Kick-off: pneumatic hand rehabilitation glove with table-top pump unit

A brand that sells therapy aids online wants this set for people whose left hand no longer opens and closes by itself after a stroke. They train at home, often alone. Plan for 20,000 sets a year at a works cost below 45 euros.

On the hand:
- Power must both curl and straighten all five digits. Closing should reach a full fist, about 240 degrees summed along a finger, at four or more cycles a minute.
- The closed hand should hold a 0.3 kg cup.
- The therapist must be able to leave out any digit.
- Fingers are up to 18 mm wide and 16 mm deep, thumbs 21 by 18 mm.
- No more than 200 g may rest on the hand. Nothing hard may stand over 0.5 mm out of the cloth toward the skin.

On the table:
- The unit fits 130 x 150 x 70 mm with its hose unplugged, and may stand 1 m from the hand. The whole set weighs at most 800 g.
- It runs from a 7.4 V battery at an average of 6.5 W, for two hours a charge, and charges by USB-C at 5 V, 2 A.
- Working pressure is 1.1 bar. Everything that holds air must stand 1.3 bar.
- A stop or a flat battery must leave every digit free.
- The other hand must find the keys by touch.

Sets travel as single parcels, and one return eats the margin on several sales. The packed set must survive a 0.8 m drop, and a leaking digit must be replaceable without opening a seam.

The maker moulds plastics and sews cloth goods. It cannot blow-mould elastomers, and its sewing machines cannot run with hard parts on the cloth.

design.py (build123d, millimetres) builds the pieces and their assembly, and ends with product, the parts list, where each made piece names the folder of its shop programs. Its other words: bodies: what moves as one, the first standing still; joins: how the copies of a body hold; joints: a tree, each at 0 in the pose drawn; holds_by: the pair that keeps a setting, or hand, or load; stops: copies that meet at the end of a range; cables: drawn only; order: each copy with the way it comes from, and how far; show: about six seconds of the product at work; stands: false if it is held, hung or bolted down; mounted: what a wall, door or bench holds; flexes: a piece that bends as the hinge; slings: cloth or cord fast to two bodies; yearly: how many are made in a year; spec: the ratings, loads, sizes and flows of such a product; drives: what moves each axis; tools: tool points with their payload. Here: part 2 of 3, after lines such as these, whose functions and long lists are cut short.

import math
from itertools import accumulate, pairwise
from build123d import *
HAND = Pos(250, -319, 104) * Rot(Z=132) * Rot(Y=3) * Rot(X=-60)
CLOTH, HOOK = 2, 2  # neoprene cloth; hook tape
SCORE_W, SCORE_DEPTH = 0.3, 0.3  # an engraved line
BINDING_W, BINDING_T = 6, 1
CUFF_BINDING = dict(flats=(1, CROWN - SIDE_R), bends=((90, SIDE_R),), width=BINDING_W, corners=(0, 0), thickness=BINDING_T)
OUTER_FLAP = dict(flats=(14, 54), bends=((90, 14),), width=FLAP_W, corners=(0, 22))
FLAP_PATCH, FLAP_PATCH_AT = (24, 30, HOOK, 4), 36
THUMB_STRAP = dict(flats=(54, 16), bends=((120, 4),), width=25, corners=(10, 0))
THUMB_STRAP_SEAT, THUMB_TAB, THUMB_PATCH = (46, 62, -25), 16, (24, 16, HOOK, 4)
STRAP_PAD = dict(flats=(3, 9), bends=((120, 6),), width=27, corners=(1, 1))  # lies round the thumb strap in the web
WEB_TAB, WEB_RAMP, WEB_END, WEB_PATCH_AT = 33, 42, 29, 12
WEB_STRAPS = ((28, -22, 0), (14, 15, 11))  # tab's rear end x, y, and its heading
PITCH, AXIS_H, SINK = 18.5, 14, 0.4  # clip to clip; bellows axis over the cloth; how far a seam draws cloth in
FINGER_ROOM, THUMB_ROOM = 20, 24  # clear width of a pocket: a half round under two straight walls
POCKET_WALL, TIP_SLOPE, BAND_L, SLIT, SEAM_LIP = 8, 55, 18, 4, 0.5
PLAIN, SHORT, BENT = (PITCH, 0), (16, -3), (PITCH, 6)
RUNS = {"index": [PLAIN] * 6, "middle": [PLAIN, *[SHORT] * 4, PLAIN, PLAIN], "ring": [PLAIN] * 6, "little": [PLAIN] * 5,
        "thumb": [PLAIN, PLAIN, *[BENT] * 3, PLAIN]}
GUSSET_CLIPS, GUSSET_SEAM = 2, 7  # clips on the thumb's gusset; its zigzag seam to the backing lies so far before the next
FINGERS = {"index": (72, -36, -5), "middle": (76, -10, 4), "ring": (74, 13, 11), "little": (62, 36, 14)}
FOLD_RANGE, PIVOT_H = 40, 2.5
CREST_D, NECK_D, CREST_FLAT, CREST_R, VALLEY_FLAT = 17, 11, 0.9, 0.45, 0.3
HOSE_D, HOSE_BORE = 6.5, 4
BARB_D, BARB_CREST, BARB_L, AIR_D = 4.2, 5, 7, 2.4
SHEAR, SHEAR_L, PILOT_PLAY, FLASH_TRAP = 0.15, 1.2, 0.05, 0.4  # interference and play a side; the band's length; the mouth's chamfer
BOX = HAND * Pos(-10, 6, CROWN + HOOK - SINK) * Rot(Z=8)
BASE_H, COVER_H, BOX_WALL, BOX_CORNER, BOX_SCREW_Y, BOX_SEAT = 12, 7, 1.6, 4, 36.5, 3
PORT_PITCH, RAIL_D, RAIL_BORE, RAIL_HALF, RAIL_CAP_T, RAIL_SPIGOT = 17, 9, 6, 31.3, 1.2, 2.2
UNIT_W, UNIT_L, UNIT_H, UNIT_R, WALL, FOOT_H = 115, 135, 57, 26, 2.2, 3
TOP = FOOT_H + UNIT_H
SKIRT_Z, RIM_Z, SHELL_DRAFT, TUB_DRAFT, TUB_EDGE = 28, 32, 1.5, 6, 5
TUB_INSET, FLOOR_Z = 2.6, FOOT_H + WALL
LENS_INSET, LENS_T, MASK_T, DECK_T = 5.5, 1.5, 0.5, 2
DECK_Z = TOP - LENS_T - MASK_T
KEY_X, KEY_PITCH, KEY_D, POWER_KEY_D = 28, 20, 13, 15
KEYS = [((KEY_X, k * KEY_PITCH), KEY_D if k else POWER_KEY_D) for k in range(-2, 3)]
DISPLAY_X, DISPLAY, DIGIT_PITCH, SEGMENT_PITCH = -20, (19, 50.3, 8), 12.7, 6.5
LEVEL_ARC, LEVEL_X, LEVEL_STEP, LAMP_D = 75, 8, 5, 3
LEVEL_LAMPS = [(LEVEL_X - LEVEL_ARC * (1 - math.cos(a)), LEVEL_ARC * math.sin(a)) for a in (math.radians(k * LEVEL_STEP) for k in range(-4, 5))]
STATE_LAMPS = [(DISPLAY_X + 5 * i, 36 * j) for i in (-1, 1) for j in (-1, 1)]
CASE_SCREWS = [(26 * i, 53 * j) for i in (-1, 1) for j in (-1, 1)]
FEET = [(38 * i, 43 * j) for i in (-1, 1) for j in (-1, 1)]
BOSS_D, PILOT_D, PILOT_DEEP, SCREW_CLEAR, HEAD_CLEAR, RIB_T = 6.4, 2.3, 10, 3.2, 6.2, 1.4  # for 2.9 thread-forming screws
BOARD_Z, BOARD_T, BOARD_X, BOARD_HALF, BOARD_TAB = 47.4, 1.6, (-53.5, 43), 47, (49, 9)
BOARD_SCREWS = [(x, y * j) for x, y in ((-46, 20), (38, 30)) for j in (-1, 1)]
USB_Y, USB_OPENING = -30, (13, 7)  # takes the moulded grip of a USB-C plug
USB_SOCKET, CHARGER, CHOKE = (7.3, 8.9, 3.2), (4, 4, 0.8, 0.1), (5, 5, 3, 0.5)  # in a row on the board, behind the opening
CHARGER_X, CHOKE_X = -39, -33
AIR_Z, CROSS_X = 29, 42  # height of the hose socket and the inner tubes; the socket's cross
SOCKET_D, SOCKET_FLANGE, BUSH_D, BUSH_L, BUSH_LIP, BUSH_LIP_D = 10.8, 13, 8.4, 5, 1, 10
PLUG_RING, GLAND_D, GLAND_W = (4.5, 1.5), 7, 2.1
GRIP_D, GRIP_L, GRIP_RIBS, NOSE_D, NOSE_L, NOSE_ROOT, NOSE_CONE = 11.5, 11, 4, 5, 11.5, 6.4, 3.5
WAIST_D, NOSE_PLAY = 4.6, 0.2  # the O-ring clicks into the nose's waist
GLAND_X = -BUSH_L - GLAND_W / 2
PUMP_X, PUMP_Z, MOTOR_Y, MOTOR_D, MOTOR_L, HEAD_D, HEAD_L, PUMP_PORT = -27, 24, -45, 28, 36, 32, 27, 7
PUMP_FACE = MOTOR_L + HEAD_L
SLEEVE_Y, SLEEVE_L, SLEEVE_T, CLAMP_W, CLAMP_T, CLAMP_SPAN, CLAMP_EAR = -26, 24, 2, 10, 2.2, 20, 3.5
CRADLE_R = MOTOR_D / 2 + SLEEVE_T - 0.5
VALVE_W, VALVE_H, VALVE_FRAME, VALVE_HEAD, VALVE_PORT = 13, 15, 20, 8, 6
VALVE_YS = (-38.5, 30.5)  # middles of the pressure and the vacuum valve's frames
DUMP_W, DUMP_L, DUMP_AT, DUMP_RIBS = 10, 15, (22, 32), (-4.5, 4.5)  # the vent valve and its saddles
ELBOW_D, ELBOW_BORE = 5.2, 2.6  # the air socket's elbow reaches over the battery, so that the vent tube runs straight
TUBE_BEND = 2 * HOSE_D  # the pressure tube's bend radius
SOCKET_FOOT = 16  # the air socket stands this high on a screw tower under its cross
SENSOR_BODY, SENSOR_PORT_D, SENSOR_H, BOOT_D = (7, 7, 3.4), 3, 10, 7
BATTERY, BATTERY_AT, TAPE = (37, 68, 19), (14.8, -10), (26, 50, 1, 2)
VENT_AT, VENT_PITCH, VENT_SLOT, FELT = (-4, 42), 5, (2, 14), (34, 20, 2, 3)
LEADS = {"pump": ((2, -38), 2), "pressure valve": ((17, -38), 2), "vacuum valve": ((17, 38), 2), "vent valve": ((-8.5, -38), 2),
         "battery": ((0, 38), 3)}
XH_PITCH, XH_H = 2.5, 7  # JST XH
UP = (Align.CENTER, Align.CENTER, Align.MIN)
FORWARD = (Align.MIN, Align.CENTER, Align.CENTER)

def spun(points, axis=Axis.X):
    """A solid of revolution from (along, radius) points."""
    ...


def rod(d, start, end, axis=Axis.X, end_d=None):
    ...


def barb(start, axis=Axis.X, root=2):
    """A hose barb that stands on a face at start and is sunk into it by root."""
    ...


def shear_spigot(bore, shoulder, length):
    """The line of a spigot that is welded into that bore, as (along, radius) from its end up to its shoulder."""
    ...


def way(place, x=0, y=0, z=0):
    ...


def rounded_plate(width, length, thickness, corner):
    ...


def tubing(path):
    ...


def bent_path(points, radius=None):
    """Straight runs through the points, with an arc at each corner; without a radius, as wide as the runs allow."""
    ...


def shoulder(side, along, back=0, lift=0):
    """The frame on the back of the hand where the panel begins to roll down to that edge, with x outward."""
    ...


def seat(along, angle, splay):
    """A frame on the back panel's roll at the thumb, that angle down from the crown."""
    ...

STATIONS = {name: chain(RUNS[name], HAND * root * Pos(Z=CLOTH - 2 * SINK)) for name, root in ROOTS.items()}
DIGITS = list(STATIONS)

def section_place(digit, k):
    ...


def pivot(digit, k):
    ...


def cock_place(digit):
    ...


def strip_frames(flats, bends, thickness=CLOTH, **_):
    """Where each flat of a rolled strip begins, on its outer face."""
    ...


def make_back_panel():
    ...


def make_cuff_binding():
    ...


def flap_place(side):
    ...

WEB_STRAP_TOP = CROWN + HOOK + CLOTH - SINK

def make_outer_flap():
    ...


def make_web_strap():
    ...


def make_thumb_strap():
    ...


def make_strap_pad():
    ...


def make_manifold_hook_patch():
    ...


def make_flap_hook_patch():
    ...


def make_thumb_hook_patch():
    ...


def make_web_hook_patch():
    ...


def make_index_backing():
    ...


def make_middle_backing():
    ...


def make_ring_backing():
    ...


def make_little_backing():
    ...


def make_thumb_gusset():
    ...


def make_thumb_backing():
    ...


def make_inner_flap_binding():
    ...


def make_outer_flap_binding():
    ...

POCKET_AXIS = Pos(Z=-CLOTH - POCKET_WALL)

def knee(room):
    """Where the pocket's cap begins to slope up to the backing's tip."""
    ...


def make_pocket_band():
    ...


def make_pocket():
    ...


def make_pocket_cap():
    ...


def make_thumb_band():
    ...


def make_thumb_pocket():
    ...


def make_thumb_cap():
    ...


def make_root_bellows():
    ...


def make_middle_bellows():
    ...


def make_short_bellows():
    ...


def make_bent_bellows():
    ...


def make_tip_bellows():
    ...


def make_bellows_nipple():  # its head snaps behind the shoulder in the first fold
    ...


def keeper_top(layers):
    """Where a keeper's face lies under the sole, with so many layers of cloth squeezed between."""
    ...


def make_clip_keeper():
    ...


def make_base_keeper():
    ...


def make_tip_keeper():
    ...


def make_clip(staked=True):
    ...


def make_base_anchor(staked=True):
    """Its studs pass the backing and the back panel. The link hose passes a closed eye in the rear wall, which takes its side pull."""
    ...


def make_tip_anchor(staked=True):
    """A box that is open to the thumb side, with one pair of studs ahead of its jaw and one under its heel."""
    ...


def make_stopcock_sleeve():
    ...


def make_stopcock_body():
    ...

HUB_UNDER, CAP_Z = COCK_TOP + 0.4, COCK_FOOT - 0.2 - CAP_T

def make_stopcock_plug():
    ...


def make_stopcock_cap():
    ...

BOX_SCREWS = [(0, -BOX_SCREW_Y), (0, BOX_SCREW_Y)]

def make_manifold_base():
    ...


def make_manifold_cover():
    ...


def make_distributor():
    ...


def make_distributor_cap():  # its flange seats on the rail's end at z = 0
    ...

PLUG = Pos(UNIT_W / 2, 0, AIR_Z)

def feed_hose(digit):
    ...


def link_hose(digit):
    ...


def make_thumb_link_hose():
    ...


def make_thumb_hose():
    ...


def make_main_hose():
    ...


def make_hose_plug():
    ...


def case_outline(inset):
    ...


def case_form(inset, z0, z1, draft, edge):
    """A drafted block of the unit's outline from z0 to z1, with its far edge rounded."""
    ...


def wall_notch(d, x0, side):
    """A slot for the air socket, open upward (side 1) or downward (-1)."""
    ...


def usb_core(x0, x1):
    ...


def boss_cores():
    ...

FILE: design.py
def make_shell():
    under, board_top = DECK_Z - DECK_T, BOARD_Z + BOARD_T
    outside, room = case_form(0, SKIRT_Z, TOP, SHELL_DRAFT, 3), case_form(WALL, SKIRT_Z, under, SHELL_DRAFT, 1)
    within = case_form(WALL / 2, SKIRT_Z, under + 1, SHELL_DRAFT, 1)
    recess, openings = case_outline(LENS_INSET - 0.3), [wall_notch(SOCKET_FLANGE + 0.2, UNIT_W / 2 - 4, -1),
        usb_core(-UNIT_W / 2 - 1, 4 - UNIT_W / 2), *boss_cores()]
    with BuildPart() as ribs:  # hold the valves down
        with BuildSketch(Plane.XY.offset(under + 0.5)):
            with Locations([(BOARD_X[1] + 1, y) for y in VALVE_YS]):
                Rectangle(14, RIB_T + 0.2, align=FORWARD[:2])
        extrude(amount=AIR_Z + VALVE_H / 2 + 0.3 - under - 0.5, taper=0.55)
        add(within, mode=Mode.INTERSECT)
    with BuildPart() as part:
        add(outside)
        add(room, mode=Mode.SUBTRACT)
        with BuildSketch(Plane.XY.offset(DECK_Z)):
            add(recess)
        extrude(amount=TOP - DECK_Z, mode=Mode.SUBTRACT)
        add(ribs.part)
        for places, z, deep in ((CASE_SCREWS, RIM_Z, PILOT_DEEP), (BOARD_SCREWS, board_top, DECK_Z - board_top)):
            with Locations([(x, y, z) for x, y in places]):
                Cone(BOSS_D / 2 - 0.2, BOSS_D / 2 - 0.2 + (under - z) / 90, under - z, align=UP)
                Cone(PILOT_D / 2 + 0.05, PILOT_D / 2 + 0.05 - deep / 100, deep, align=UP, mode=Mode.SUBTRACT)
        with Locations([(x, y, board_top + 1.5) for x, y in LEVEL_LAMPS + STATE_LAMPS]):  # light wells
            Cone(LAMP_D / 2 + 1, LAMP_D / 2 + 1.1, under - board_top - 1.5, align=UP)
            Cone(LAMP_D / 2, LAMP_D / 2 - 0.1, DECK_Z - board_top - 1.5, align=UP, mode=Mode.SUBTRACT)
        with BuildSketch(Plane.XY.offset(under)):
            with Locations((DISPLAY_X, 0)):
                RectangleRounded(DISPLAY[0] + 1.4, DISPLAY[1] + 1.4, 1)
            with Locations([place for place, _ in KEYS]):
                Circle(KEY_D / 2 - 1)
        extrude(amount=DECK_T, mode=Mode.SUBTRACT)
        add(openings, mode=Mode.SUBTRACT)
    return part.part


CLAMP_SCREWS = [(PUMP_X + side * CLAMP_SPAN, SLEEVE_Y) for side in (-1, 1)]
CLAMP_Z = PUMP_Z + 1
TOWERS, TOWER_DECK = [*((x, y, RIM_Z) for x, y in CASE_SCREWS), (CROSS_X, 0, SOCKET_FOOT)], 2.5


def tower_cores():
    towers = [rod(HEAD_CLEAR + 0.6, FOOT_H, z - TOWER_DECK, Axis((x, y, 0), (0, 0, 1)), HEAD_CLEAR) for x, y, z in TOWERS]
    return towers + [rod(3.2, FOOT_H, CLAMP_Z - PILOT_DEEP - 1.2, Axis((x, y, 0), (0, 0, 1)), 2.9) for x, y in CLAMP_SCREWS]


def make_tub():
    outside, room = case_form(TUB_INSET, RIM_Z, FOOT_H, TUB_DRAFT, TUB_EDGE), case_form(TUB_INSET + WALL, RIM_Z, FLOOR_Z, TUB_DRAFT, TUB_EDGE - WALL)
    within = case_form(TUB_INSET + WALL / 2, RIM_Z, FLOOR_Z - 1, TUB_DRAFT, TUB_EDGE - WALL / 2)
    bed, cores = rod(2 * CRADLE_R, SLEEVE_Y - SLEEVE_L, SLEEVE_Y + SLEEVE_L, Axis((PUMP_X, 0, PUMP_Z), (0, 1, 0))), tower_cores()
    notch, root = wall_notch(SOCKET_D + 0.2, UNIT_W / 2 - 8, 1), FLOOR_Z - 0.5
    with BuildPart() as ribs:
        with BuildSketch(Plane.XY.offset(root)):  # pump cradle
            with Locations([(PUMP_X, SLEEVE_Y + side * 8) for side in (-1, 1)]):
                Rectangle(2 * CRADLE_R + 2, RIB_T + 0.2)
        extrude(amount=PUMP_Z - 4 - root, taper=0.55)
        add(bed, mode=Mode.SUBTRACT)
        with BuildSketch(Plane.XY.offset(root)):  # valve pockets
            with Locations([(CROSS_X - VALVE_W / 2 - 2, y + side * 5) for y in VALVE_YS for side in (-1, 1)]):
                Rectangle(24, RIB_T + 0.3, align=FORWARD[:2])
        extrude(amount=AIR_Z - root, taper=0.55)
        with BuildSketch(Plane.XZ):
            with Locations((CROSS_X, AIR_Z - VALVE_H / 2)):
                Polygon(*((side * (VALVE_W / 2 + gap), z) for side, gap,
                          z in ((-1, 0.1, 0), (1, 0.1, 0), (1, 0.25, VALVE_H), (-1, 0.25, VALVE_H))), align=None)
        extrude(amount=UNIT_L / 2, both=True, mode=Mode.SUBTRACT)
        with BuildSketch(Plane.XY.offset(root)):  # saddles of the vent valve
            with Locations([(DUMP_AT[0], DUMP_AT[1] + y) for y in DUMP_RIBS]):
                Rectangle(DUMP_W + 4, RIB_T + 0.3)
        extrude(amount=AIR_Z + 2 - root, taper=0.55)
        with BuildSketch(Plane.XZ):
            with Locations((DUMP_AT[0], AIR_Z - DUMP_W / 2)):
                Polygon(*((side * (DUMP_W / 2 + gap), z) for side, gap, z in ((-1, 0.05, 0), (1, 0.05, 0), (1, 0.2, DUMP_W), (-1, 0.2, DUMP_W))),
                        align=None)
        extrude(amount=-UNIT_L / 2, mode=Mode.SUBTRACT)
        with BuildSketch(Plane.XY.offset(root)):  # end stops of the valves
            with Locations([(CROSS_X - VALVE_W / 2, side * (VALVE_FRAME / 2 - VALVE_YS[0] + 1.3)) for side in (-1, 1)]):
                Rectangle(24, RIB_T + 0.3, align=FORWARD[:2])
        extrude(amount=AIR_Z - 3 - root, taper=0.55)
        with BuildSketch(Plane.XY.offset(root)):  # a knock sends the pump against these, or against the screw tower behind it
            with Locations([(PUMP_X + side * 4, MOTOR_Y + PUMP_FACE + 6.5) for side in (-1, 1)]):
                Rectangle(RIB_T, 10)
        extrude(amount=PUMP_Z - PUMP_PORT - root, taper=0.55)
        with BuildSketch(Plane.XY.offset(root)):  # battery stops
            with Locations([(BATTERY_AT[0], BATTERY_AT[1] + side * (BATTERY[1] / 2 + 1.2)) for side in (-1, 1)]):
                Rectangle(14, RIB_T)
        extrude(amount=7, taper=1)
        add(within, mode=Mode.INTERSECT)
    with BuildPart() as part:
        add(outside)
        add(room, mode=Mode.SUBTRACT)
        add(ribs.part)
        for x, y, top in TOWERS:  # screw towers
            with Locations((x, y, root)):
                Cone(HEAD_CLEAR / 2 + 1.8, HEAD_CLEAR / 2 + 1.5, top - root, align=UP)
                Cylinder(SCREW_CLEAR / 2, top, align=UP, mode=Mode.SUBTRACT)
        with Locations([(x, y, root) for x, y in CLAMP_SCREWS]):
            Cone(BOSS_D / 2, BOSS_D / 2 - 0.22, CLAMP_Z - root, align=UP)
        with Locations([(x, y, CLAMP_Z - PILOT_DEEP) for x, y in CLAMP_SCREWS]):
            Cone(PILOT_D / 2 - 0.05, PILOT_D / 2 + 0.05, PILOT_DEEP, align=UP, mode=Mode.SUBTRACT)
        add(cores, mode=Mode.SUBTRACT)
        with BuildSketch(Plane.XY.offset(FOOT_H)):  # the pump breathes here
            with Locations(VENT_AT), GridLocations(VENT_PITCH, 0, 5, 1):
                SlotOverall(VENT_SLOT[1], VENT_SLOT[0], rotation=90)
        extrude(amount=WALL, mode=Mode.SUBTRACT)
        add(notch, mode=Mode.SUBTRACT)
    return part.part


def make_lens():
    outline = case_outline(LENS_INSET)
    with BuildPart() as part:
        with BuildSketch():
            add(outline)
        extrude(amount=LENS_T)
        with BuildSketch(Plane.XY.offset(LENS_T)):  # a finger finds the touch keys by these rings
            for place, d in KEYS:
                with Locations(place):
                    Circle((d + SCORE_W) / 2)
                    Circle((d - SCORE_W) / 2, mode=Mode.SUBTRACT)
        extrude(amount=-SCORE_DEPTH, mode=Mode.SUBTRACT)
    return part.part


MASK_WINDOW = (DISPLAY[0] - 2, DISPLAY[1] - 2, 1)


def make_light_mask():  # black film, adhesive on both faces
    outline = case_outline(LENS_INSET)
    with BuildPart() as part:
        with BuildSketch():
            add(outline)
            with Locations((DISPLAY_X, 0)):
                RectangleRounded(*MASK_WINDOW, mode=Mode.SUBTRACT)
            with Locations(LEVEL_LAMPS + STATE_LAMPS):
                Circle(LAMP_D / 2, mode=Mode.SUBTRACT)
        extrude(amount=MASK_T)
    return part.part


BOARD_OUTLINE = [(BOARD_X[0], -BOARD_HALF), (BOARD_X[1], -BOARD_HALF), (BOARD_X[1], -BOARD_TAB[1]), (BOARD_TAB[0], -BOARD_TAB[1]),
                 (BOARD_TAB[0], BOARD_TAB[1]), (BOARD_X[1], BOARD_TAB[1]), (BOARD_X[1], BOARD_HALF), (BOARD_X[0], BOARD_HALF)]


def board_outline():
    with BuildSketch() as sketch:
        Polygon(*BOARD_OUTLINE, align=None)
        fillet(sketch.vertices().group_by(Axis.X)[0], 12)
        fillet([v for v in sketch.vertices() if v.X >= BOARD_X[1]], 2)
    return sketch.sketch


def make_board():
    outline = board_outline()
    with BuildPart() as part:
        with BuildSketch():
            add(outline)
            with Locations(BOARD_SCREWS):
                Circle(SCREW_CLEAR / 2, mode=Mode.SUBTRACT)
        extrude(amount=BOARD_T)
    return part.part


SOCKET_X, ELBOW_X = CROSS_X - UNIT_W / 2, DUMP_AT[0] - UNIT_W / 2  # the cross and the elbow, from the socket's mouth
SOCKET_PORTS = [Axis((x, 0, 0), (0, y, 0)) for x, y in ((SOCKET_X, -1), (SOCKET_X, 1), (ELBOW_X, 1))]  # to the pressure, vacuum and vent valves
SENSOR_PORT = Axis((SOCKET_X, 0, 0), (0, 0, 1))
CROSS_R, NIPPLE_TOP = 4, 7.6
BOOT_Z = CROSS_R + 0.4


def socket_bore(mouth):
    guide, gland, r = (NOSE_D + NOSE_PLAY) / 2, -BUSH_L - GLAND_W, ELBOW_BORE / 2
    return spun([(ELBOW_X - r, 0), (ELBOW_X - r, r), (SOCKET_X - 2, r + 0.2), (SOCKET_X - 2, 2), (-NOSE_L - 1, guide), (gland, guide + 0.05),
                 (gland, GLAND_D / 2), (-BUSH_L, GLAND_D / 2), (-BUSH_L, BUSH_D / 2), (-BUSH_LIP - FLASH_TRAP / 2, BUSH_D / 2),
                 (-BUSH_LIP, BUSH_D / 2 + FLASH_TRAP), (mouth, BUSH_D / 2 + FLASH_TRAP), (mouth, 0)])


def socket_passages(end):
    return [spun([(0.5, 0), (0.5, AIR_D / 2 - 0.1), (CROSS_R + BARB_L + 1, AIR_D / 2 + 0.02), (end, AIR_D / 2 + 0.02), (end, 0)], axis)
            for axis in SOCKET_PORTS]


def make_air_socket():  # its groove lies in the tub's wall and its leg is screwed down, so no load of the hose reaches the sensor
    r, flange, outer, inner = SOCKET_D / 2, SOCKET_FLANGE / 2, -TUB_INSET + 0.2, -TUB_INSET - WALL - 1.2
    body = spun([(SOCKET_X - CROSS_R, 0), (SOCKET_X - CROSS_R, CROSS_R), (inner - 3, CROSS_R), (inner - 1.5, r), (inner - 1.5, flange),
                 (inner, flange), (inner, r), (outer, r), (outer, flange), (-BUSH_LIP, flange), (-BUSH_LIP, 0)])
    ports = [*(barb(CROSS_R + 1, axis, CROSS_R) for axis in SOCKET_PORTS), rod(BARB_D + 0.2, 2, NIPPLE_TOP, SENSOR_PORT, BARB_D)]
    elbow, sole = rod(ELBOW_D, ELBOW_X - ELBOW_D / 2, SOCKET_X), SOCKET_FOOT - AIR_Z
    leg, pilot = rod(BOSS_D - 0.3, sole, -1, SENSOR_PORT, BOSS_D), rod(PILOT_D + 0.1, sole, sole + PILOT_DEEP - 1, SENSOR_PORT, PILOT_D - 0.1)
    bores = [socket_bore(0), *socket_passages(CROSS_R + BARB_L + 2), rod(1.8, 0.5, NIPPLE_TOP, SENSOR_PORT, 2), pilot]
    with BuildPart() as part:
        add([body, elbow, *ports, leg])
        add(bores, mode=Mode.SUBTRACT)
    return part.part


def make_socket_bush():  # shuts the O-ring's gland and guides the plug
    guide = (NOSE_D + NOSE_PLAY) / 2
    return spun([(0, (NOSE_ROOT + NOSE_PLAY) / 2), (-NOSE_CONE, guide), (-BUSH_L, guide), *shear_spigot(BUSH_D, -BUSH_LIP, BUSH_L - BUSH_LIP),
                 (-BUSH_LIP, BUSH_LIP_D / 2), (0, BUSH_LIP_D / 2)])


def boot_bores():
    """The sensor boot's seat on the socket's nipple, and its funnel and seat for the sensor's port."""
    step, top, port = NIPPLE_TOP - BOOT_Z + 0.2, BOARD_Z - AIR_Z - SENSOR_BODY[2] - 0.4 - BOOT_Z, SENSOR_PORT_D / 2 - 0.3
    return [rod(BARB_D - 0.3, 0, step, Axis.Z, BARB_D - 0.4),
            spun([(step, 0), (step, port - 0.05), (top - 2, port), (top, BOOT_D / 2 - 0.9), (top, 0)], Axis.Z)]


def make_sensor_boot():  # its funnel finds the sensor as the housing is shut
    bores = boot_bores()
    with BuildPart() as part:
        Cone(BOOT_D / 2 + 0.15, BOOT_D / 2, bores[1].bounding_box().max.Z, align=UP)
        add(bores, mode=Mode.SUBTRACT)
    return part.part


def make_pump_clamp():
    rise = CLAMP_Z - PUMP_Z
    with BuildSketch() as band:
        Circle(CRADLE_R + CLAMP_T - 0.6)
        with Locations((0, rise)):
            Rectangle(2 * (CLAMP_SPAN + CLAMP_EAR), CLAMP_T, align=UP[1:])
            Rectangle(4 * CLAMP_SPAN, 2 * CLAMP_SPAN, align=(Align.CENTER, Align.MAX), mode=Mode.SUBTRACT)
        Circle(CRADLE_R - 0.3, mode=Mode.SUBTRACT)
    with BuildPart() as part:
        with BuildSketch(Plane.XZ):
            add(band.sketch)
        extrude(amount=CLAMP_W / 2, both=True)
        with BuildSketch(Plane.YZ):  # draft on the flanks
            with Locations((0, rise)):
                Trapezoid(CLAMP_W, 2 * CRADLE_R, 89, align=UP[1:])
        extrude(amount=2 * CLAMP_SPAN, both=True, mode=Mode.INTERSECT)
        with Locations([(side * CLAMP_SPAN, 0, rise) for side in (-1, 1)]):
            Cylinder(SCREW_CLEAR / 2, CLAMP_T, align=UP, mode=Mode.SUBTRACT)
    return part.part


def make_pump_sleeve():
    with BuildPart() as part:
        Cylinder(MOTOR_D / 2 + SLEEVE_T, SLEEVE_L)
        Cylinder(MOTOR_D / 2, SLEEVE_L, mode=Mode.SUBTRACT)
    return part.part


def make_battery_tape():
    return rounded_plate(*TAPE)


def make_vent_felt():  # filters the air and silences the exhaust
    return rounded_plate(*FELT)


# ----------------------------------------------------------------- bought parts
def make_pump():
    """Motor's rear face at y = 0; inlet at -x, outlet at +x."""
    ports = [Axis((side * PUMP_PORT, 0, AIR_Z - PUMP_Z), (0, 1, 0)) for side in (-1, 1)]
    r = HEAD_D / 2
    body = spun([(-1.5, 0), (-1.5, 4), (0, 4), (0, MOTOR_D / 2 - 1), (1, MOTOR_D / 2), (MOTOR_L, MOTOR_D / 2), (MOTOR_L, r), (PUMP_FACE - 10, r),
                 (PUMP_FACE - 10, r - 0.5), (PUMP_FACE - 8, r - 0.5), (PUMP_FACE - 8, r), (PUMP_FACE - 1, r), (PUMP_FACE, r - 1),
                 (PUMP_FACE, 0)], Axis.Y)
    barbs, bores = [barb(PUMP_FACE, axis) for axis in ports], [rod(AIR_D, PUMP_FACE - 3, PUMP_FACE + BARB_L, axis) for axis in ports]
    with BuildPart() as part:
        add([body, *barbs])
        add(bores, mode=Mode.SUBTRACT)
        with Locations((-9, -1.5, 4), (9, -1.5, 4)):  # terminals
            Box(0.5, 3, 2.5)
        with BuildSketch(Plane.XZ.offset(-PUMP_FACE)):  # head screws
            with PolarLocations(r - 3, 3, 90):
                Circle(1.8)
        extrude(amount=-1)
    return part.part


VALVE_COMMON = VALVE_FRAME / 2 + VALVE_HEAD / 2


def make_valve():
    """Frame's middle at the origin; common port to -x, the port that is shut at rest to +y, the one that is open to -y."""
    front, rear = VALVE_FRAME / 2 + VALVE_HEAD, Axis((0, 0, 0), (0, -1, 0))
    side = Axis((0, VALVE_COMMON, 0), (-1, 0, 0))
    ports = [(front + VALVE_PORT - BARB_L, Axis.Y), (VALVE_FRAME / 2 + VALVE_PORT - BARB_L, rear), (VALVE_W / 2 - 1, side)]
    barbs, bores = [barb(start, axis) for start, axis in ports], [rod(AIR_D, start, start + BARB_L, axis) for start, axis in ports]
    coil = rod(VALVE_W - 0.6, -VALVE_FRAME / 2 + 1, VALVE_FRAME / 2 - 1, Axis.Y)
    with BuildPart() as part:
        Box(VALVE_W, VALVE_FRAME, VALVE_H)
        Box(VALVE_W, VALVE_FRAME - 3, VALVE_H - 2.6, mode=Mode.SUBTRACT)
        with Locations((0, VALVE_COMMON, 0)):
            Box(VALVE_W - 2, VALVE_HEAD, VALVE_W - 2)
        add([coil, *barbs])
        add(bores, mode=Mode.SUBTRACT)
    return part.part


def make_vent_valve():
    """Frame's middle at the origin; without current the barb at -y is open to the room at +y."""
    rear = Axis((0, 0, 0), (0, -1, 0))
    nozzle, coil = barb(DUMP_L / 2, rear, 1), rod(DUMP_W - 0.6, 1 - DUMP_L / 2, DUMP_L / 2 - 1, Axis.Y)
    bores = [rod(AIR_D, DUMP_L / 2, DUMP_L / 2 + BARB_L, rear), rod(AIR_D, DUMP_L / 2 - 2, DUMP_L / 2, Axis.Y)]
    with BuildPart() as part:
        Box(DUMP_W, DUMP_L, DUMP_W)
        Box(DUMP_W, DUMP_L - 3, DUMP_W - 2, mode=Mode.SUBTRACT)
        add([coil, nozzle])
        add(bores, mode=Mode.SUBTRACT)
    return part.part


def make_battery():
    with BuildPart() as part:
        with BuildSketch(Plane.XZ):
            with Locations((0, BATTERY[2] / 2)):
                SlotOverall(BATTERY[0], BATTERY[2])
        extrude(amount=BATTERY[1] / 2, both=True)
    return part.part


def make_display():
    with BuildPart() as part:
        Box(*DISPLAY, align=UP)
        with BuildSketch(Plane.XY.offset(DISPLAY[2])):
            with GridLocations(0, DIGIT_PITCH, 1, 4):
                with GridLocations(SEGMENT_PITCH, 0, 3, 1):
                    SlotOverall(SEGMENT_PITCH - 1.4, 1.2, rotation=90)
                with GridLocations(SEGMENT_PITCH, SEGMENT_PITCH, 2, 2):
                    SlotOverall(SEGMENT_PITCH - 1.4, 1.2)
        extrude(amount=-0.5, mode=Mode.SUBTRACT)
    return part.part


def make_key_spring():
    with BuildPart() as part:
        Cylinder(4.5, DECK_Z - BOARD_Z - BOARD_T, align=UP)
        Cylinder(4, DECK_Z - BOARD_Z - BOARD_T, align=UP, mode=Mode.SUBTRACT)
    return part.part


def make_pressure_sensor():
    with BuildPart() as part:
        Box(*SENSOR_BODY, align=UP)
        Cylinder(SENSOR_PORT_D / 2, SENSOR_H, align=UP)
        chamfer(part.edges().sort_by(Axis.Z)[-1], 0.4)
        with Locations((0, 0, SENSOR_BODY[2])):
            Cylinder(0.5, SENSOR_H, align=UP, mode=Mode.SUBTRACT)
    return part.part


def make_usb_socket():
    """Mouth at x = 0, foot on the board at z = 0."""
    length, width, height = USB_SOCKET
    with BuildPart() as part:
        for inset, depth, mode in ((0, length, Mode.ADD), (0.3, length - 1, Mode.SUBTRACT)):
            with BuildSketch(Plane.YZ):
                with Locations((0, height / 2)):
                    RectangleRounded(width - 2 * inset, height - 2 * inset, 1.5 - inset)
            extrude(amount=depth, mode=mode)
        with Locations((1, 0, height / 2)):  # tongue
            Box(length - 1.5, 6.7, 0.7, align=FORWARD)
    return part.part


def make_charger():
    return rounded_plate(*CHARGER)


def make_charger_choke():
    return rounded_plate(*CHOKE)


def lead_socket(pins):
    with BuildPart() as part:
        Box(XH_PITCH * pins + 2.4, 5.8, XH_H, align=UP)
        with Locations((0, 0, 2)):
            Box(XH_PITCH * pins + 0.8, 4.2, XH_H, align=UP, mode=Mode.SUBTRACT)
            Box(1.2, 3, XH_H, align=(Align.CENTER, Align.MIN, Align.MIN), mode=Mode.SUBTRACT)  # keyway
    return part.part


def lead_plug(pins):
    with BuildPart() as part:
        Box(XH_PITCH * pins + 0.82, 4.22, XH_H + 0.5, align=UP)
        Box(1, 2.8, XH_H, align=(Align.CENTER, Align.MIN, Align.MIN))
    return part.part


def tapping_screw(d, length):
    head, high = 1.9 * d, 0.83 * d
    body = spun([(-length, 0), (-length, 0.1 * d), (0.8 * d - length, d / 2), (0, d / 2), (0, head / 2), (0.55 * high, head / 2),
                 (high, head / 3), (high, 0)], Axis.Z)
    with BuildPart() as part:
        add(body)
        with Locations((0, 0, high)):
            Box(d, d / 4, high, mode=Mode.SUBTRACT)
            Box(d / 4, d, high, mode=Mode.SUBTRACT)
    return part.part


def make_foot():
    with BuildPart() as part:
        Cone(4.2, 5, FOOT_H, align=(Align.CENTER, Align.CENTER, Align.MAX))
    return part.part


def o_ring(bore, cord):
    with BuildPart() as part:
        Torus((bore + cord) / 2, cord / 2)
    return part.part


def inner_tube(points, radius=None):
    return tubing(bent_path([(x, y, AIR_Z) for x, y in points], radius))


PUMP_MOUTH, VALVE_MOUTH = MOTOR_Y + PUMP_FACE + 0.5, CROSS_X - VALVE_W / 2 - 0.5


def make_pressure_tube():
    x, y, turn = DUMP_AT[0] - DUMP_W - 1, VALVE_YS[0] + VALVE_COMMON, PUMP_MOUTH + BARB_L - 1 + TUBE_BEND
    return inner_tube([(PUMP_X + PUMP_PORT, PUMP_MOUTH), (PUMP_X + PUMP_PORT, turn), (x, turn), (x, y), (VALVE_MOUTH, y)], TUBE_BEND)


def make_suction_tube():
    y = VALVE_YS[1] + VALVE_COMMON
    return inner_tube([(PUMP_X - PUMP_PORT, PUMP_MOUTH), (PUMP_X - PUMP_PORT, y), (VALVE_MOUTH, y)], 16)


def make_vent_tube():
    x, y = DUMP_AT
    return inner_tube([(x, CROSS_R + 1.5), (x, y - DUMP_L / 2 - 0.5)])


def make_valve_tube():
    return tubing(Edge.make_line((0, CROSS_R + 1.5, 0), (0, VALVE_YS[1] - VALVE_FRAME / 2 - 0.5, 0)))


# ----------------------------------------------------------------------- places
FLIP = Rot(Y=180)
GROUPS = {digit: len(frames) - 1 for digit, frames in STATIONS.items()}
CLIPS = [(d, k) for d in DIGITS for k in range(1, GROUPS[d])]
MIDDLES = {group: [(d, k) for d in DIGITS for k in range(2, GROUPS[d]) if RUNS[d][k - 1] == group] for group in (PLAIN, SHORT, BENT)}
BOX_MID = BOX * Pos(Z=BASE_H)
THUMB_STRAP_PLACE = seat(*THUMB_STRAP_SEAT) * Pos(-THUMB_TAB, 0, HOOK + CLOTH - SINK)
WEB_STRAP_PLACES = [HAND * Pos(x, y, WEB_STRAP_TOP) * Rot(Z=heading) for x, y, heading in WEB_STRAPS]
LEAD_PLACES = {name: Pos(*place, BOARD_Z) * FLIP for name, (place, _) in LEADS.items()}


def backing_place(digit, k=0):
    return STATIONS[digit][k] * Pos(Z=SINK)


def band_place(digit):
    return backing_place(digit, -3) * Pos(Z=SINK) * Rot(Y=-RUNS[digit][-3][1] / 2) * POCKET_AXIS


def pocket_place(digit):
    return backing_place(digit, -3) * Pos(Z=SINK) * Rot(Y=RUNS[digit][-2][1] * 3 / 4) * POCKET_AXIS


def cap_place(digit, room):
    return pocket_place(digit) * Pos(knee(room)) * Rot(Y=-TIP_SLOPE)


def copies(piece, places):
    return [place * piece for place in places]


if __name__ == "__main__":
    screw = tapping_screw(2.9, 9.5)
    assembly = Compound(children=[
        make_tub(),  # Tub-1
        make_shell(),  # Shell-1
        Pos(Z=DECK_Z) * make_light_mask(),  # Light mask-1
        Pos(Z=DECK_Z + MASK_T) * make_lens(),  # Lens-1
        Pos(Z=BOARD_Z) * make_board(),  # Board-1
        Pos(DISPLAY_X, 0, BOARD_Z + BOARD_T) * make_display(),  # Display-1
        *copies(make_key_spring(), [Pos(*place, BOARD_Z + BOARD_T) for place, _ in KEYS]),  # Key spring
        Pos(CROSS_X, 0, BOARD_Z) * FLIP * make_pressure_sensor(),  # Pressure sensor-1
        Pos(BOARD_X[0], USB_Y, BOARD_Z + BOARD_T) * make_usb_socket(),  # USB socket-1
        Pos(CHARGER_X, USB_Y, BOARD_Z + BOARD_T) * make_charger(),  # Charger-1
        Pos(CHOKE_X, USB_Y, BOARD_Z + BOARD_T) * make_charger_choke(),  # Charger choke-1
        *copies(lead_socket(2), list(LEAD_PLACES.values())[:-1]),  # Lead socket
        LEAD_PLACES["battery"] * lead_socket(3),  # Battery socket-1
        *copies(lead_plug(2), [place * Pos(Z=2) for place in list(LEAD_PLACES.values())[:-1]]),  # Lead plug
        LEAD_PLACES["battery"] * Pos(Z=2) * lead_plug(3),  # Battery plug-1
        *copies(screw, [Pos(x, y, BOARD_Z) * FLIP for x, y in BOARD_SCREWS]),  # Board screw
        *copies(screw, [Pos(x, y, RIM_Z - TOWER_DECK) * FLIP for x, y in CASE_SCREWS]),  # Case screw
        Pos(CROSS_X, 0, SOCKET_FOOT - TOWER_DECK) * FLIP * screw,  # Socket screw-1
        *copies(screw, [Pos(x, y, CLAMP_Z + CLAMP_T) for x, y in CLAMP_SCREWS]),  # Clamp screw
        *copies(make_foot(), [Pos(x, y, FOOT_H) for x, y in FEET]),  # Foot
        Pos(PUMP_X, MOTOR_Y, PUMP_Z) * make_pump(),  # Pump-1
        Pos(PUMP_X, SLEEVE_Y, PUMP_Z) * Rot(X=90) * make_pump_sleeve(),  # Pump sleeve-1
        Pos(PUMP_X, SLEEVE_Y, PUMP_Z) * make_pump_clamp(),  # Pump clamp-1
        *copies(make_valve(), [Pos(CROSS_X, y, AIR_Z) for y in VALVE_YS]),  # Solenoid valve
        Pos(*DUMP_AT, AIR_Z) * make_vent_valve(),  # Vent valve-1
        make_vent_tube(),  # Vent tube-1
        Pos(*BATTERY_AT, FLOOR_Z) * make_battery_tape(),  # Battery tape-1
        Pos(*BATTERY_AT, FLOOR_Z + TAPE[2]) * make_battery(),  # Battery-1
        Pos(*VENT_AT, FLOOR_Z) * make_vent_felt(),  # Vent felt-1
        PLUG * make_air_socket(),  # Air socket-1
        make_pressure_tube(),  # Pressure tube-1
        make_suction_tube(),  # Suction tube-1
        *copies(make_valve_tube(), [Pos(CROSS_X, 0, AIR_Z) * Rot(Z=turn) for turn in (180, 0)]),  # Valve tube
        Pos(CROSS_X, 0, AIR_Z + BOOT_Z) * make_sensor_boot(),  # Sensor boot-1
        PLUG * make_socket_bush(),  # Socket bush-1
        PLUG * make_hose_plug(),  # Hose plug-1
        PLUG * Pos(GLAND_X) * Rot(Y=90) * o_ring(*PLUG_RING),  # O-ring-1
        make_main_hose(),  # Main hose-1
        HAND * make_back_panel(),  # Back panel-1
        *copies(make_cuff_binding(), [HAND * shoulder(side, BINDING_W / 2, CUFF_BINDING["flats"][0], BINDING_T) for side in (-1, 1)]),  # Cuff binding
        flap_place(1) * make_outer_flap(),  # Outer flap-1
        flap_place(-1) * Pos(Z=BINDING_T) * make_inner_flap_binding(),  # Inner flap binding-1
        flap_place(1) * Pos(Z=BINDING_T) * make_outer_flap_binding(),  # Outer flap binding-1
        flap_place(1) * strip_frames(**OUTER_FLAP)[1] * Pos(FLAP_PATCH_AT, 0, -CLOTH - HOOK) * make_flap_hook_patch(),  # Flap hook patch-1
        THUMB_STRAP_PLACE * make_thumb_strap(),  # Thumb strap-1
        THUMB_STRAP_PLACE * Pos(THUMB_STRAP["flats"][0] - STRAP_PAD["flats"][0], 0, CLOTH) * make_strap_pad(),  # Strap pad-1
        THUMB_STRAP_PLACE * Pos(THUMB_TAB, 0, -CLOTH - HOOK) * make_thumb_hook_patch(),  # Thumb hook patch-1
        *copies(make_web_strap(), WEB_STRAP_PLACES),  # Web strap
        *copies(make_web_hook_patch(), [place * Pos(WEB_PATCH_AT, 0, -CLOTH - HOOK) for place in WEB_STRAP_PLACES]),  # Web hook patch
        backing_place("index") * make_index_backing(),  # Index backing-1
        backing_place("middle") * make_middle_backing(),  # Middle backing-1
        backing_place("ring") * make_ring_backing(),  # Ring backing-1
        backing_place("little") * make_little_backing(),  # Little backing-1
        backing_place("thumb") * make_thumb_gusset(),  # Thumb gusset-1
        backing_place("thumb", GUSSET_CLIPS + 1) * make_thumb_backing(),  # Thumb backing-1
        *copies(make_pocket_band(), [band_place(d) for d in FINGERS]),  # Pocket band
        *copies(make_pocket(), [pocket_place(d) for d in FINGERS]),  # Pocket
        *copies(make_pocket_cap(), [cap_place(d, FINGER_ROOM) for d in FINGERS]),  # Pocket cap
        band_place("thumb") * make_thumb_band(),  # Thumb band-1
        pocket_place("thumb") * make_thumb_pocket(),  # Thumb pocket-1
        cap_place("thumb", THUMB_ROOM) * make_thumb_cap(),  # Thumb cap-1
        *copies(make_base_anchor(), [STATIONS[d][0] for d in DIGITS]),  # Base anchor
        *copies(make_clip(), [STATIONS[d][k] for d, k in CLIPS]),  # Clip
        *copies(make_tip_anchor(), [STATIONS[d][-1] for d in DIGITS]),  # Tip anchor
        *copies(make_base_keeper(), [STATIONS[d][0] * Pos(Z=keeper_top(2)) for d in DIGITS]),  # Base keeper
        *copies(make_clip_keeper(), [STATIONS[d][k] * Pos(Z=keeper_top(1)) for d, k in CLIPS]),  # Clip keeper
        *copies(make_tip_keeper(), [STATIONS[d][-1] * Pos(Z=keeper_top(1)) for d in DIGITS]),  # Tip keeper
        *copies(make_root_bellows(), [section_place(d, 1) for d in DIGITS]),  # Root bellows
        *copies(make_bellows_nipple(), [section_place(d, 1) for d in DIGITS]),  # Bellows nipple
        *copies(make_middle_bellows(), [section_place(d, k) for d, k in MIDDLES[PLAIN]]),  # Middle bellows
        *copies(make_short_bellows(), [section_place(d, k) for d, k in MIDDLES[SHORT]]),  # Short bellows
        *copies(make_bent_bellows(), [section_place(d, k) for d, k in MIDDLES[BENT]]),  # Bent bellows
        *copies(make_tip_bellows(), [section_place(d, GROUPS[d]) for d in DIGITS]),  # Tip bellows
        *copies(make_stopcock_body(), [cock_place(d) for d in DIGITS]),  # Stopcock body
        *copies(make_stopcock_plug(), [cock_place(d) for d in DIGITS]),  # Stopcock plug
        *copies(make_stopcock_sleeve(), [cock_place(d) for d in DIGITS]),  # Stopcock sleeve
        *copies(make_stopcock_cap(), [cock_place(d) * Pos(Z=CAP_Z) for d in DIGITS]),  # Stopcock cap
        BOX_MID * make_manifold_base(),  # Manifold base-1
        BOX * Pos(-1, 0, -HOOK) * make_manifold_hook_patch(),  # Manifold hook patch-1
        BOX_MID * make_manifold_cover(),  # Manifold cover-1
        BOX_MID * make_distributor(),  # Distributor-1
        *copies(make_distributor_cap(), [BOX_MID * Rot(X=90 * side) * Pos(Z=RAIL_HALF) for side in (-1, 1)]),  # Distributor cap
        *copies(tapping_screw(2.2, 6.5), [BOX_MID * Pos(x, y, -BOX_SEAT) * FLIP for x, y in BOX_SCREWS]),  # Manifold screw
        feed_hose("index"),  # Index feed hose-1
        feed_hose("middle"),  # Middle feed hose-1
        feed_hose("ring"),  # Ring feed hose-1
        feed_hose("little"),  # Little feed hose-1
        make_thumb_hose(),  # Thumb feed hose-1
        link_hose("index"),  # Index link hose-1
        link_hose("middle"),  # Middle link hose-1
        link_hose("ring"),  # Ring link hose-1
        link_hose("little"),  # Little link hose-1
        section_place("thumb", 1) * make_thumb_link_hose(),  # Thumb link hose-1
    ])


# ---------------------------------------------------------------------- product
def made(name, material, finish, **more):
    return {name: {"folder": name.lower().replace(" ", "_"), "material": material, "finish": finish, **more}}


def bought(name, what, material, finish, **more):
    return {name: {"bought": what, "material": material, "finish": finish, **more}}


def hose(name):
    return bought(name, f"silicone hose {HOSE_D} x {HOSE_BORE}, cut from the coil", "silicone", "black rubber", tube=HOSE_D)


def xyz(vector):
    return [round(v, 3) for v in vector]


def body(digit, k):
    return f"{digit} {k}" if k else "frame"

def holder(digit, k):
    """The anchor or clip at station k of a digit."""
    n = DIGITS.index(digit) + 1
    return f"Base anchor-{n}" if k == 0 else f"Tip anchor-{n}" if k == GROUPS[digit] else f"Clip-{CLIPS.index((digit, k)) + 1}"


def keeper_of(digit, k):
    return holder(digit, k).replace(" anchor", "").replace("-", " keeper-")


def section(digit, k):
    """The group of folds that ends at station k."""
    n, group = DIGITS.index(digit) + 1, RUNS[digit][k - 1]
    if k in (1, GROUPS[digit]):
        return f"Root bellows-{n}" if k == 1 else f"Tip bellows-{n}"
    kind = {PLAIN: "Middle", SHORT: "Short", BENT: "Bent"}[group]
    return f"{kind} bellows-{MIDDLES[group].index((digit, k)) + 1}"


def put(*names, way_in=(0, 0, 1), travel=40):
    return {"put": list(names), "from": xyz(way_in), "travel": travel}


def laid(name):
    return {"put": [name], "in_place": "threaded"}


def numbered(name, count):
    return [f"{name}-{k + 1}" for k in range(count)]


BACKINGS = {d: f"{d.title()} backing-1" for d in DIGITS}
TAILS = {**BACKINGS, "thumb": "Thumb gusset-1"}
STALLS = {**{d: [f"{name}-{n + 1}" for name in ("Pocket band", "Pocket", "Pocket cap")] for n, d in enumerate(FINGERS)},
          "thumb": ["Thumb band-1", "Thumb pocket-1", "Thumb cap-1"]}
STALL_AT = {d: GROUPS[d] - 2 for d in DIGITS}  # the clip at which band and pocket meet
BENDS = [(d, k) for d in DIGITS for k in range(1, GROUPS[d] + 1)]
COCKS = {d: [f"Stopcock {part}-{n + 1}" for part in ("body", "plug", "cap", "sleeve")] for n, d in enumerate(DIGITS)}
NIPPLES = dict(zip(DIGITS, numbered("Bellows nipple", len(DIGITS))))
FEED, LINK = ({d: f"{d.title()} {kind} hose-1" for d in DIGITS} for kind in ("feed", "link"))
SOCKETS, PLUGS = [*numbered("Lead socket", len(LEADS) - 1), "Battery socket-1"], [*numbered("Lead plug", len(LEADS) - 1), "Battery plug-1"]
DORSAL, DOWN = way(HAND, z=1), (0, 0, -1)


def cloths_on(digit, k):
    """The cloth that rides with station k."""
    strips = {1: TAILS[digit], GUSSET_CLIPS: BACKINGS[digit]} if digit == "thumb" else {STALL_AT[digit]: BACKINGS[digit]}
    return [name for station, name in strips.items() if station == k] + STALLS[digit] * (k == STALL_AT[digit])


def sewing_steps(digit):
    """All seams are sewn before any stiff piece goes on."""
    up = way(STATIONS[digit][-3], z=1)
    steps = [put(BACKINGS[digit]), *(put(name, way_in=-up, travel=15) for name in STALLS[digit])]
    if digit == "thumb":
        steps.append(put(TAILS[digit], way_in=way(STATIONS[digit][GUSSET_CLIPS], x=-1), travel=15))
    return [{"group": digit, "steps": steps}, put(f"@{digit}", way_in=way(STATIONS[digit][0], z=1), travel=70)]


def staking_steps(digit):
    """The stall is drawn over a finger-shaped horn that carries the keepers on its heated tips; a nest presses the studs down on them."""
    frames = STATIONS[digit]
    steps = []
    for k, frame in reversed(list(enumerate(frames))):
        lift, out = 6 * way(frame, z=-1), frames[-4].position - frame.position + 12 * way(frame, x=-1)
        steps += [{"put": [keeper_of(digit, k)], "path": [xyz(lift), xyz(out)] if k > GROUPS[digit] - 4 else [xyz(lift)]}]
    return steps + [put(holder(digit, k), way_in=way(frame, z=1), travel=15) for k, frame in enumerate(frames)]


def bellows_steps(digit):
    frames, n = STATIONS[digit], GROUPS[digit]
    tube = [put(section(digit, k), way_in=way(frames[k - 1], x=1), travel=12) for k in range(1, n + 1)]  # it comes as one
    return [{"group": f"{digit} bellows", "steps": [*tube, put(NIPPLES[digit], way_in=way(frames[0], x=-1), travel=12)]},
            {"put": [f"@{digit} bellows"], "path": [xyz(18 * way(frames[0], y=-1)), xyz(30 * way(frames[0], z=1))]}]


def cock_steps(digit):
    up, back = way(cock_place(digit), z=1), way(cock_place(digit), x=-1)
    return [{"group": f"{digit} stopcock", "steps": [put(COCKS[digit][0]), *(put(COCKS[digit][k], way_in=up, travel=20) for k in (3, 1)),
        put(COCKS[digit][2], way_in=-up, travel=10)]},
            *([put(LINK[digit], way_in=back, travel=15), put("@thumb stopcock", way_in=back,
                travel=15)] if digit == "thumb" else [put(f"@{digit} stopcock", way_in=up, travel=30), laid(LINK[digit])]), laid(FEED[digit])]


def grip(digits, fingers, thumb=0):
    """Each digit curls by so many degrees in all: most over its knuckles, and little along its pocket."""
    def share(d, k):
        return math.sin(math.pi * k / (STALL_AT[d] + 1)) if k <= STALL_AT[d] else 0.15

    return {body(d, k): round((thumb if d == "thumb" else fingers) * share(d, k) / sum(share(d, n + 1) for n in range(GROUPS[d])), 1)
            for d, k in BENDS if d in digits}


def wires(lead, ends, aside=0, back=True, colours=("red", "black", "yellow")):
    """One wire from each pin of a lead's plug to its terminal; a loop over the battery lets the top be lifted and unplugged."""
    (x, y), pins = LEADS[lead]
    inward, low, high = -math.copysign(1, y), AIR_Z + 4.5, BOARD_Z - 4

    def loop(pin):
        x = pin + aside
        out = [((pin, y, BOARD_Z - XH_H - 2.5), DOWN), ((x, y + 5 * inward, low), (0, inward, 0)), ((x, y + 28 * inward, low), (0, inward, 0))]
        return out + back * [((x, y + 33 * inward, (low + high) / 2), (0, 0, 1)), ((x, y + 28 * inward, high), (0, -inward, 0))]

    return [{"d": 1.3, "finish": f"{colour} rubber",
             "through": [["frame", list(p), list(d)] for p, d in (*loop(x + (k - (pins - 1) / 2) * XH_PITCH), *points)]}
            for k, (points, colour) in enumerate(zip(ends, colours))]


BLACK, ORANGE, WHITE, SMOKED = "#151517 plastic", "#f28c0f plastic", "#f4f4f0 plastic", "#08080c plastic"
BLACK_CLOTH, ORANGE_CLOTH = "#121214 fabric", "#f08238 fabric"
BELLOWS = f"finger bellows for pneumatic gloves, blown in one piece, TPE 80 Shore A, {CREST_D} x {NECK_D}, 5, 6 or 7 groups, +130 / -70 kPa"
PRESSURE_BAR, PROOF_BAR, FOLD_SPEED = 1.1, 1.3, 12  # the most that the pump gives; the same with a finger straining against it
# At the pump's pressure a group of folds pushes 16.5 N straight, 15.1 N at 3.7 mm of stroke (15 degrees), 12.4 N at 7.4 mm (30 degrees)
# and 9.4 N at the end of its range; it pulls 8 N at -0.6 bar. On a hand the neoprene stretches over the knuckles, and 90 degrees take 6 mm a group.
FOLD_TORQUE = 0.17  # N m, 14 mm over the cloth, up to 30 degrees a group

product = {
    "name": "Pneumatic hand rehabilitation glove with pump unit",
    "yearly": 20000,
    "pieces": {
        **made("Tub", "ABS", BLACK), **made("Shell", "ABS", ORANGE), **made("Lens", "acrylic", SMOKED), **made("Light mask", "PET", BLACK),
        **made("Board", "FR4", "green plastic"), **made("Pump clamp", "ABS", BLACK), **made("Air socket", "acetal (POM)", WHITE),
        **made("Socket bush", "acetal (POM)", WHITE), **made("Hose plug", "acetal (POM)", WHITE), **made("Sensor boot", "TPE", "black rubber"),
        **made("Pump sleeve", "foam", "dark grey foam"), **made("Battery tape", "foam", "white foam"), **made("Vent felt", "felt", "grey felt"),
        **{k: v for name in ("Back panel", "Cuff binding", "Outer flap", "Thumb gusset", "Flap hook patch", "Thumb hook patch",
                             "Web hook patch", "Manifold hook patch", "Inner flap binding", "Outer flap binding")
           for k, v in made(name, "fabric", BLACK_CLOTH).items()},
        **{k: v for name in ("Thumb strap", "Strap pad", "Web strap", "Pocket band", "Pocket", "Pocket cap", "Thumb band", "Thumb pocket",
                             "Thumb cap", *(name[:-2] for name in BACKINGS.values()))
           for k, v in made(name, "fabric", ORANGE_CLOTH).items()},
        **{k: v for part in ("Root", "Middle", "Short", "Bent", "Tip")
           for k, v in bought(f"{part} bellows", BELLOWS, "TPE", "black rubber").items()},
        **made("Base anchor", "PA6", BLACK, set=True), **made("Clip", "PA6", BLACK, set=True), **made("Tip anchor", "PA6", BLACK, set=True),
        **made("Base keeper", "PA6", BLACK), **made("Clip keeper", "PA6", BLACK), **made("Tip keeper", "PA6", BLACK),
        **made("Stopcock body", "acetal (POM)", WHITE), **made("Stopcock plug", "acetal (POM)", WHITE), **made("Stopcock cap", "acetal (POM)", WHITE),
        **made("Stopcock sleeve", "TPE", "white rubber"), **made("Bellows nipple", "acetal (POM)", BLACK),
        **made("Manifold base", "ABS", BLACK), **made("Manifold cover", "ABS", BLACK), **made("Distributor", "PP", WHITE),
        **made("Distributor cap", "PP", WHITE),
        **bought("Pump", "diaphragm air pump with brushed DC motor 7.4 V 4 W, suppressor capacitors, 4 l/min, +110 / -60 kPa", "steel DC01",
                 "zinc steel", grams=130),
        **bought("Solenoid valve", "miniature solenoid air valve 3/2, 7.4 V 1.5 W, with leads", "steel DC01", "zinc steel", grams=20),
        **bought("Vent valve", "miniature solenoid air valve 2/2, normally open, 7.4 V 0.75 W, with leads", "steel DC01", "zinc steel", grams=10),
        **bought("Battery", "lithium-ion battery 2 x 18650, 7.4 V 2.0 Ah, with protection board and thermistor", "PVC", "blue plastic", grams=95),
        **bought("Display", "four-digit seven-segment LED display 0.56 inch, CC56-12", "PC", "dark grey plastic", grams=8),
        **bought("Key spring", "touch key spring 9 x 11, tinned, fitted at 9", "spring steel", "tin", grams=0.3),
        **bought("Pressure sensor", "air pressure sensor XGZP6859D, -100 to 200 kPa, 3.3 V", "PBT-GF30", BLACK, grams=0.5),
        **bought("USB socket", "USB-C socket, 16 pins, 3 A, with soldered legs", "steel DC01", "zinc steel"),
        **bought("Charger", "boost charger for two lithium-ion cells, 5 V 2 A in, 8.4 V out, with thermistor input, QFN 4 x 4", "PBT-GF30", BLACK),
        **bought("Charger choke", "shielded power choke 5 x 5 x 3 for the boost charger", "steel DC01", BLACK),
        **bought("Lead socket", "JST XH socket B2B-XH-A, 3 A", "PA6", WHITE), **bought("Battery socket", "JST XH socket B3B-XH-A, 3 A", "PA6", WHITE),
        **bought("Lead plug", "JST XH plug XHP-2, 3 A", "PA6", WHITE), **bought("Battery plug", "JST XH plug XHP-3, 3 A", "PA6", WHITE),
        **{k: v for name in ("Pressure tube", "Suction tube", "Valve tube", "Vent tube", "Main hose",
                             *(n[:-2] for n in (*FEED.values(), *LINK.values())))
           for k, v in hose(name).items()},
        "Board screw": {"bought": "TAPPING 2.9x9.5"}, "Case screw": {"bought": "TAPPING 2.9x9.5"}, "Clamp screw": {"bought": "TAPPING 2.9x9.5"},
        "Socket screw": {"bought": "TAPPING 2.9x9.5"}, "Manifold screw": {"bought": "TAPPING 2.2x6.5"},
        "Foot": {"bought": "FOOT 10x3"}, "O-ring": {"bought": "ORING 4.5x1.5", "material": "rubber NBR"},
    },
    "bodies": {
        "frame": ["Tub-1", "Back panel-1"],
        **{body(d, k): [holder(d, k), keeper_of(d, k), section(d, k), *cloths_on(d, k)] for d, k in BENDS},
        **{f"{d} lever": COCKS[d][1:3] for d in DIGITS},
    },
    "joins": [
        ["Light mask-1", "Shell-1", "glue"], ["Lens-1", "Light mask-1", "glue"], ["Battery tape-1", "Tub-1", "glue"],
        ["Battery-1", "Battery tape-1", "glue"], ["Vent felt-1", "Tub-1", "glue"], ["Vent valve-1", "Tub-1", "glue"],
        ["Manifold hook patch-1", "Manifold base-1", "glue"],
        *([foot, "Tub-1", "glue"] for foot in numbered("Foot", 4)),
        *([part, "Board-1", "solder"] for part in ("Display-1", "Pressure sensor-1", *numbered("Key spring", 5), *SOCKETS,
                                                   "USB socket-1", "Charger-1", "Charger choke-1")),
        *([plug, socket, "press"] for plug, socket in zip(PLUGS, SOCKETS)),
        *([tube, end, "press"] for tube, ends in {
            "Pump sleeve-1": ["Pump-1"], "Pressure tube-1": ["Pump-1", "Solenoid valve-1"], "Suction tube-1": ["Pump-1", "Solenoid valve-2"],
            "Valve tube-1": ["Air socket-1", "Solenoid valve-1"],
            "Valve tube-2": ["Air socket-1", "Solenoid valve-2"], "Sensor boot-1": ["Air socket-1", "Pressure sensor-1"],
            "Vent tube-1": ["Air socket-1", "Vent valve-1"], "Main hose-1": ["Hose plug-1", "Distributor-1"],
            **{FEED[d]: ["Distributor-1", COCKS[d][0]] for d in DIGITS}, **{LINK[d]: [COCKS[d][0], NIPPLES[d]] for d in DIGITS},
            **{section(d, 1): [NIPPLES[d]] for d in DIGITS}, "O-ring-1": ["Air socket-1", "Hose plug-1"]}.items()
            for end in ends),
        ["Socket bush-1", "Air socket-1", "weld"], *([cap, "Distributor-1", "weld"] for cap in numbered("Distributor cap", 2)),
        *([a, b, "sew"] for a, b in (("Cuff binding-1", "Back panel-1"), ("Strap pad-1", "Thumb strap-1"), ("Outer flap-1", "Back panel-1"),
                                     ("Cuff binding-2", "Back panel-1"), ("Inner flap binding-1", "Back panel-1"),
                                     ("Outer flap binding-1", "Outer flap-1"),
                                     ("Flap hook patch-1", "Outer flap-1"), ("Thumb hook patch-1", "Thumb strap-1"),
                                     ("Thumb strap-1", "Thumb gusset-1"),
                                     *((f"Web strap-{n}", other) for n in (1, 2) for other in (f"Web hook patch-{n}", "Outer flap-1")))),
        *([patch, "Back panel-1", "sew"]
          for patch in ("Flap hook patch-1", "Thumb hook patch-1", "Manifold hook patch-1", *numbered("Web hook patch", 2))),
        *([TAILS[d], "Back panel-1", "sew"] for d in DIGITS), ["Thumb backing-1", "Thumb gusset-1", "sew"],
        *([*pair, "sew"] for d in DIGITS for pair in pairwise(STALLS[d])),
        *([name, BACKINGS[d], "sew"] for d in DIGITS for name in STALLS[d]),
        *([holder(d, k), keeper_of(d, k), "stake"] for d in DIGITS for k in range(GROUPS[d] + 1)),
        *([*COCKS[d][1:3], "weld"] for d in DIGITS), *([COCKS[d][3], COCKS[d][0], "press"] for d in DIGITS),
        *([section(d, k), holder(d, end), "snap"] for d, k in BENDS for end in (k - 1, k)),
    ],
    "joints": [
        *({"name": body(d, k), "type": "hinge", "on": body(d, k - 1), "moves": body(d, k),
           "at": xyz(pivot(d, k)), "axis": xyz(way(STATIONS[d][k], y=1)),
           "range": [min(0, -RUNS[d][k - 1][1]), FOLD_RANGE], "flexes": section(d, k)} for d, k in BENDS),
        *({"name": f"{d} stopcock", "type": "hinge", "on": "frame", "moves": f"{d} lever", "at": xyz(cock_place(d).position),
           "axis": xyz(way(cock_place(d), z=1)),
           "range": [0, 90], "holds_by": [COCKS[d][3], COCKS[d][1]]} for d in DIGITS),
    ],
    # A digit has no stop: it ends where the wearer's hand, or the pump's pressure, does.
    "stops": [{"joint": f"{d} stopcock", "at": end, "between": COCKS[d][:2]} for d in DIGITS for end in (0, 90)],
    "slings": [*([BACKINGS[d], "frame", body(d, STALL_AT[d])] for d in FINGERS), ["Thumb gusset-1", "frame", body("thumb", GUSSET_CLIPS)],
               ["Thumb backing-1", body("thumb", GUSSET_CLIPS + 1), body("thumb", STALL_AT["thumb"])]],
    "drives": [{"joint": body(d, k), "by": [holder(d, k - 1), section(d, k)], "rated": FOLD_TORQUE, "peak": FOLD_TORQUE, "speed": FOLD_SPEED}
               for d, k in BENDS],
    # A cup of 0.3 kg, shared by five digits
    "tools": [{"on": holder(d, GROUPS[d]), "at": xyz(STATIONS[d][-1].position), "payload_kg": 0.06} for d in DIGITS],
    # Supply: VBUS 5 V 2 A from the USB-C socket feeds the charger. VBAT 7.4 V 1.2 A from the battery (three wires to BT1, with its thermistor)
    # passes a 3 A fuse and feeds the 3.3 V 0.1 A regulator and, through the main switch Q5, the rail DRIVE, 7.4 V 1.05 A.
    # On DRIVE: pump 0.55 A (1.8 A at start): Q1, two wires from J3. Pressure valve 0.2 A: Q2, J4. Vacuum valve 0.2 A: Q3, J5.
    # Vent valve 0.1 A: J11, straight across the rail.
    # Pressure sensor, display, lamps, buzzer, radio and the five keys sit on the board. No wire runs to the glove.
    # Pressure and vacuum valves on: the pump blows room air into the glove. Both off: it draws from the glove into the room.
    # Once they have pulled in, the controller chops Q2 and Q3, over flyback diodes, to 0.14 A in each coil: half power.
    # Stop: Q5 conducts only while both the power key's own latch (U5, no software) and the controller hold it on. The power key, the pause key
    # or a flat battery cuts DRIVE; the vent valve falls open and lets pressure out or air in. A shut stopcock opens its digit to the room.
    "cables": [
        *wires("pump", [[((PUMP_X + side * 9, MOTOR_Y + 6, BOARD_Z - 4), (0, -1, 0)), ((PUMP_X + side * 9, MOTOR_Y - 2, 36), DOWN),
                         ((PUMP_X + side * 9, MOTOR_Y - 2, PUMP_Z + 5.3), DOWN)] for side in (-1, 1)]),
        *(wire for lead, y, aside in zip(("pressure valve", "vacuum valve"), VALVE_YS, (0, -6))
          for wire in wires(lead, [[((CROSS_X - 17, y + side * 1.5, AIR_Z + 9), (1, 0, -1)),
                                    ((CROSS_X - VALVE_W / 2 + 1, y + side * 1.5, AIR_Z + 3), (1, 0, 0))] for side in (-1, 1)], aside)),
        *wires("vent valve", [[((0, side - 1, AIR_Z + 6), (1, 0, 0)), ((DUMP_AT[0] - side, DUMP_AT[1] - 12, AIR_Z + 10), (0, 1, 0)),
                               ((DUMP_AT[0] - side, DUMP_AT[1] - 6, AIR_Z + DUMP_W / 2), DOWN)] for side in (1, -1)], back=False),
        *wires("battery", [[((BATTERY_AT[0] - 11.5 + 1.5 * k, BATTERY_AT[1] + BATTERY[1] / 2 - 4, FLOOR_Z + TAPE[2] + BATTERY[2]), (0, 0, -1))]
                           for k in range(3)]),
    ],
    "order": [
        put("Tub-1"), put(*numbered("Foot", 4), way_in=DOWN, travel=10), put("Battery tape-1", "Vent felt-1"), put("Battery-1"),
        {"group": "pump", "steps": [put("Pump-1"), put("Pump sleeve-1", way_in=(0, -1, 0))]}, put("@pump"), put("Pump clamp-1"),
        put(*numbered("Clamp screw", 2), travel=20),
        {"group": "valves", "steps": [put("Air socket-1"), put("O-ring-1", way_in=(1, 0, 0), travel=12),
                                      put("Socket bush-1", way_in=(1, 0, 0), travel=12), put("Valve tube-1", way_in=(0, -1, 0), travel=12),
                                      put("Valve tube-2", way_in=(0, 1, 0), travel=12),
                                      put("Solenoid valve-1", way_in=(0, -1, 0), travel=12),
                                      put("Solenoid valve-2", way_in=(0, 1, 0), travel=12), put("Vent tube-1", way_in=(0, 1, 0), travel=12),
                                      put("Vent valve-1", way_in=(0, 1, 0), travel=12), put("Sensor boot-1", travel=12)]},
        put("@valves"), put("Socket screw-1", way_in=DOWN), laid("Pressure tube-1"), laid("Suction tube-1"),
        {"group": "board", "steps": [put("Board-1"), put("Display-1", *numbered("Key spring", 5), travel=12),
                                     put("USB socket-1", "Charger-1", "Charger choke-1", travel=12),
                                     put("Pressure sensor-1", *SOCKETS, way_in=DOWN, travel=12)]},
        {"group": "top", "steps": [put("Shell-1"), put("Light mask-1", travel=10), put("Lens-1", travel=10), put("@board", way_in=DOWN),
                                   put(*numbered("Board screw", 4), way_in=DOWN), put(*PLUGS, way_in=DOWN)]},
        put("@top"), put(*numbered("Case screw", 4), way_in=DOWN),
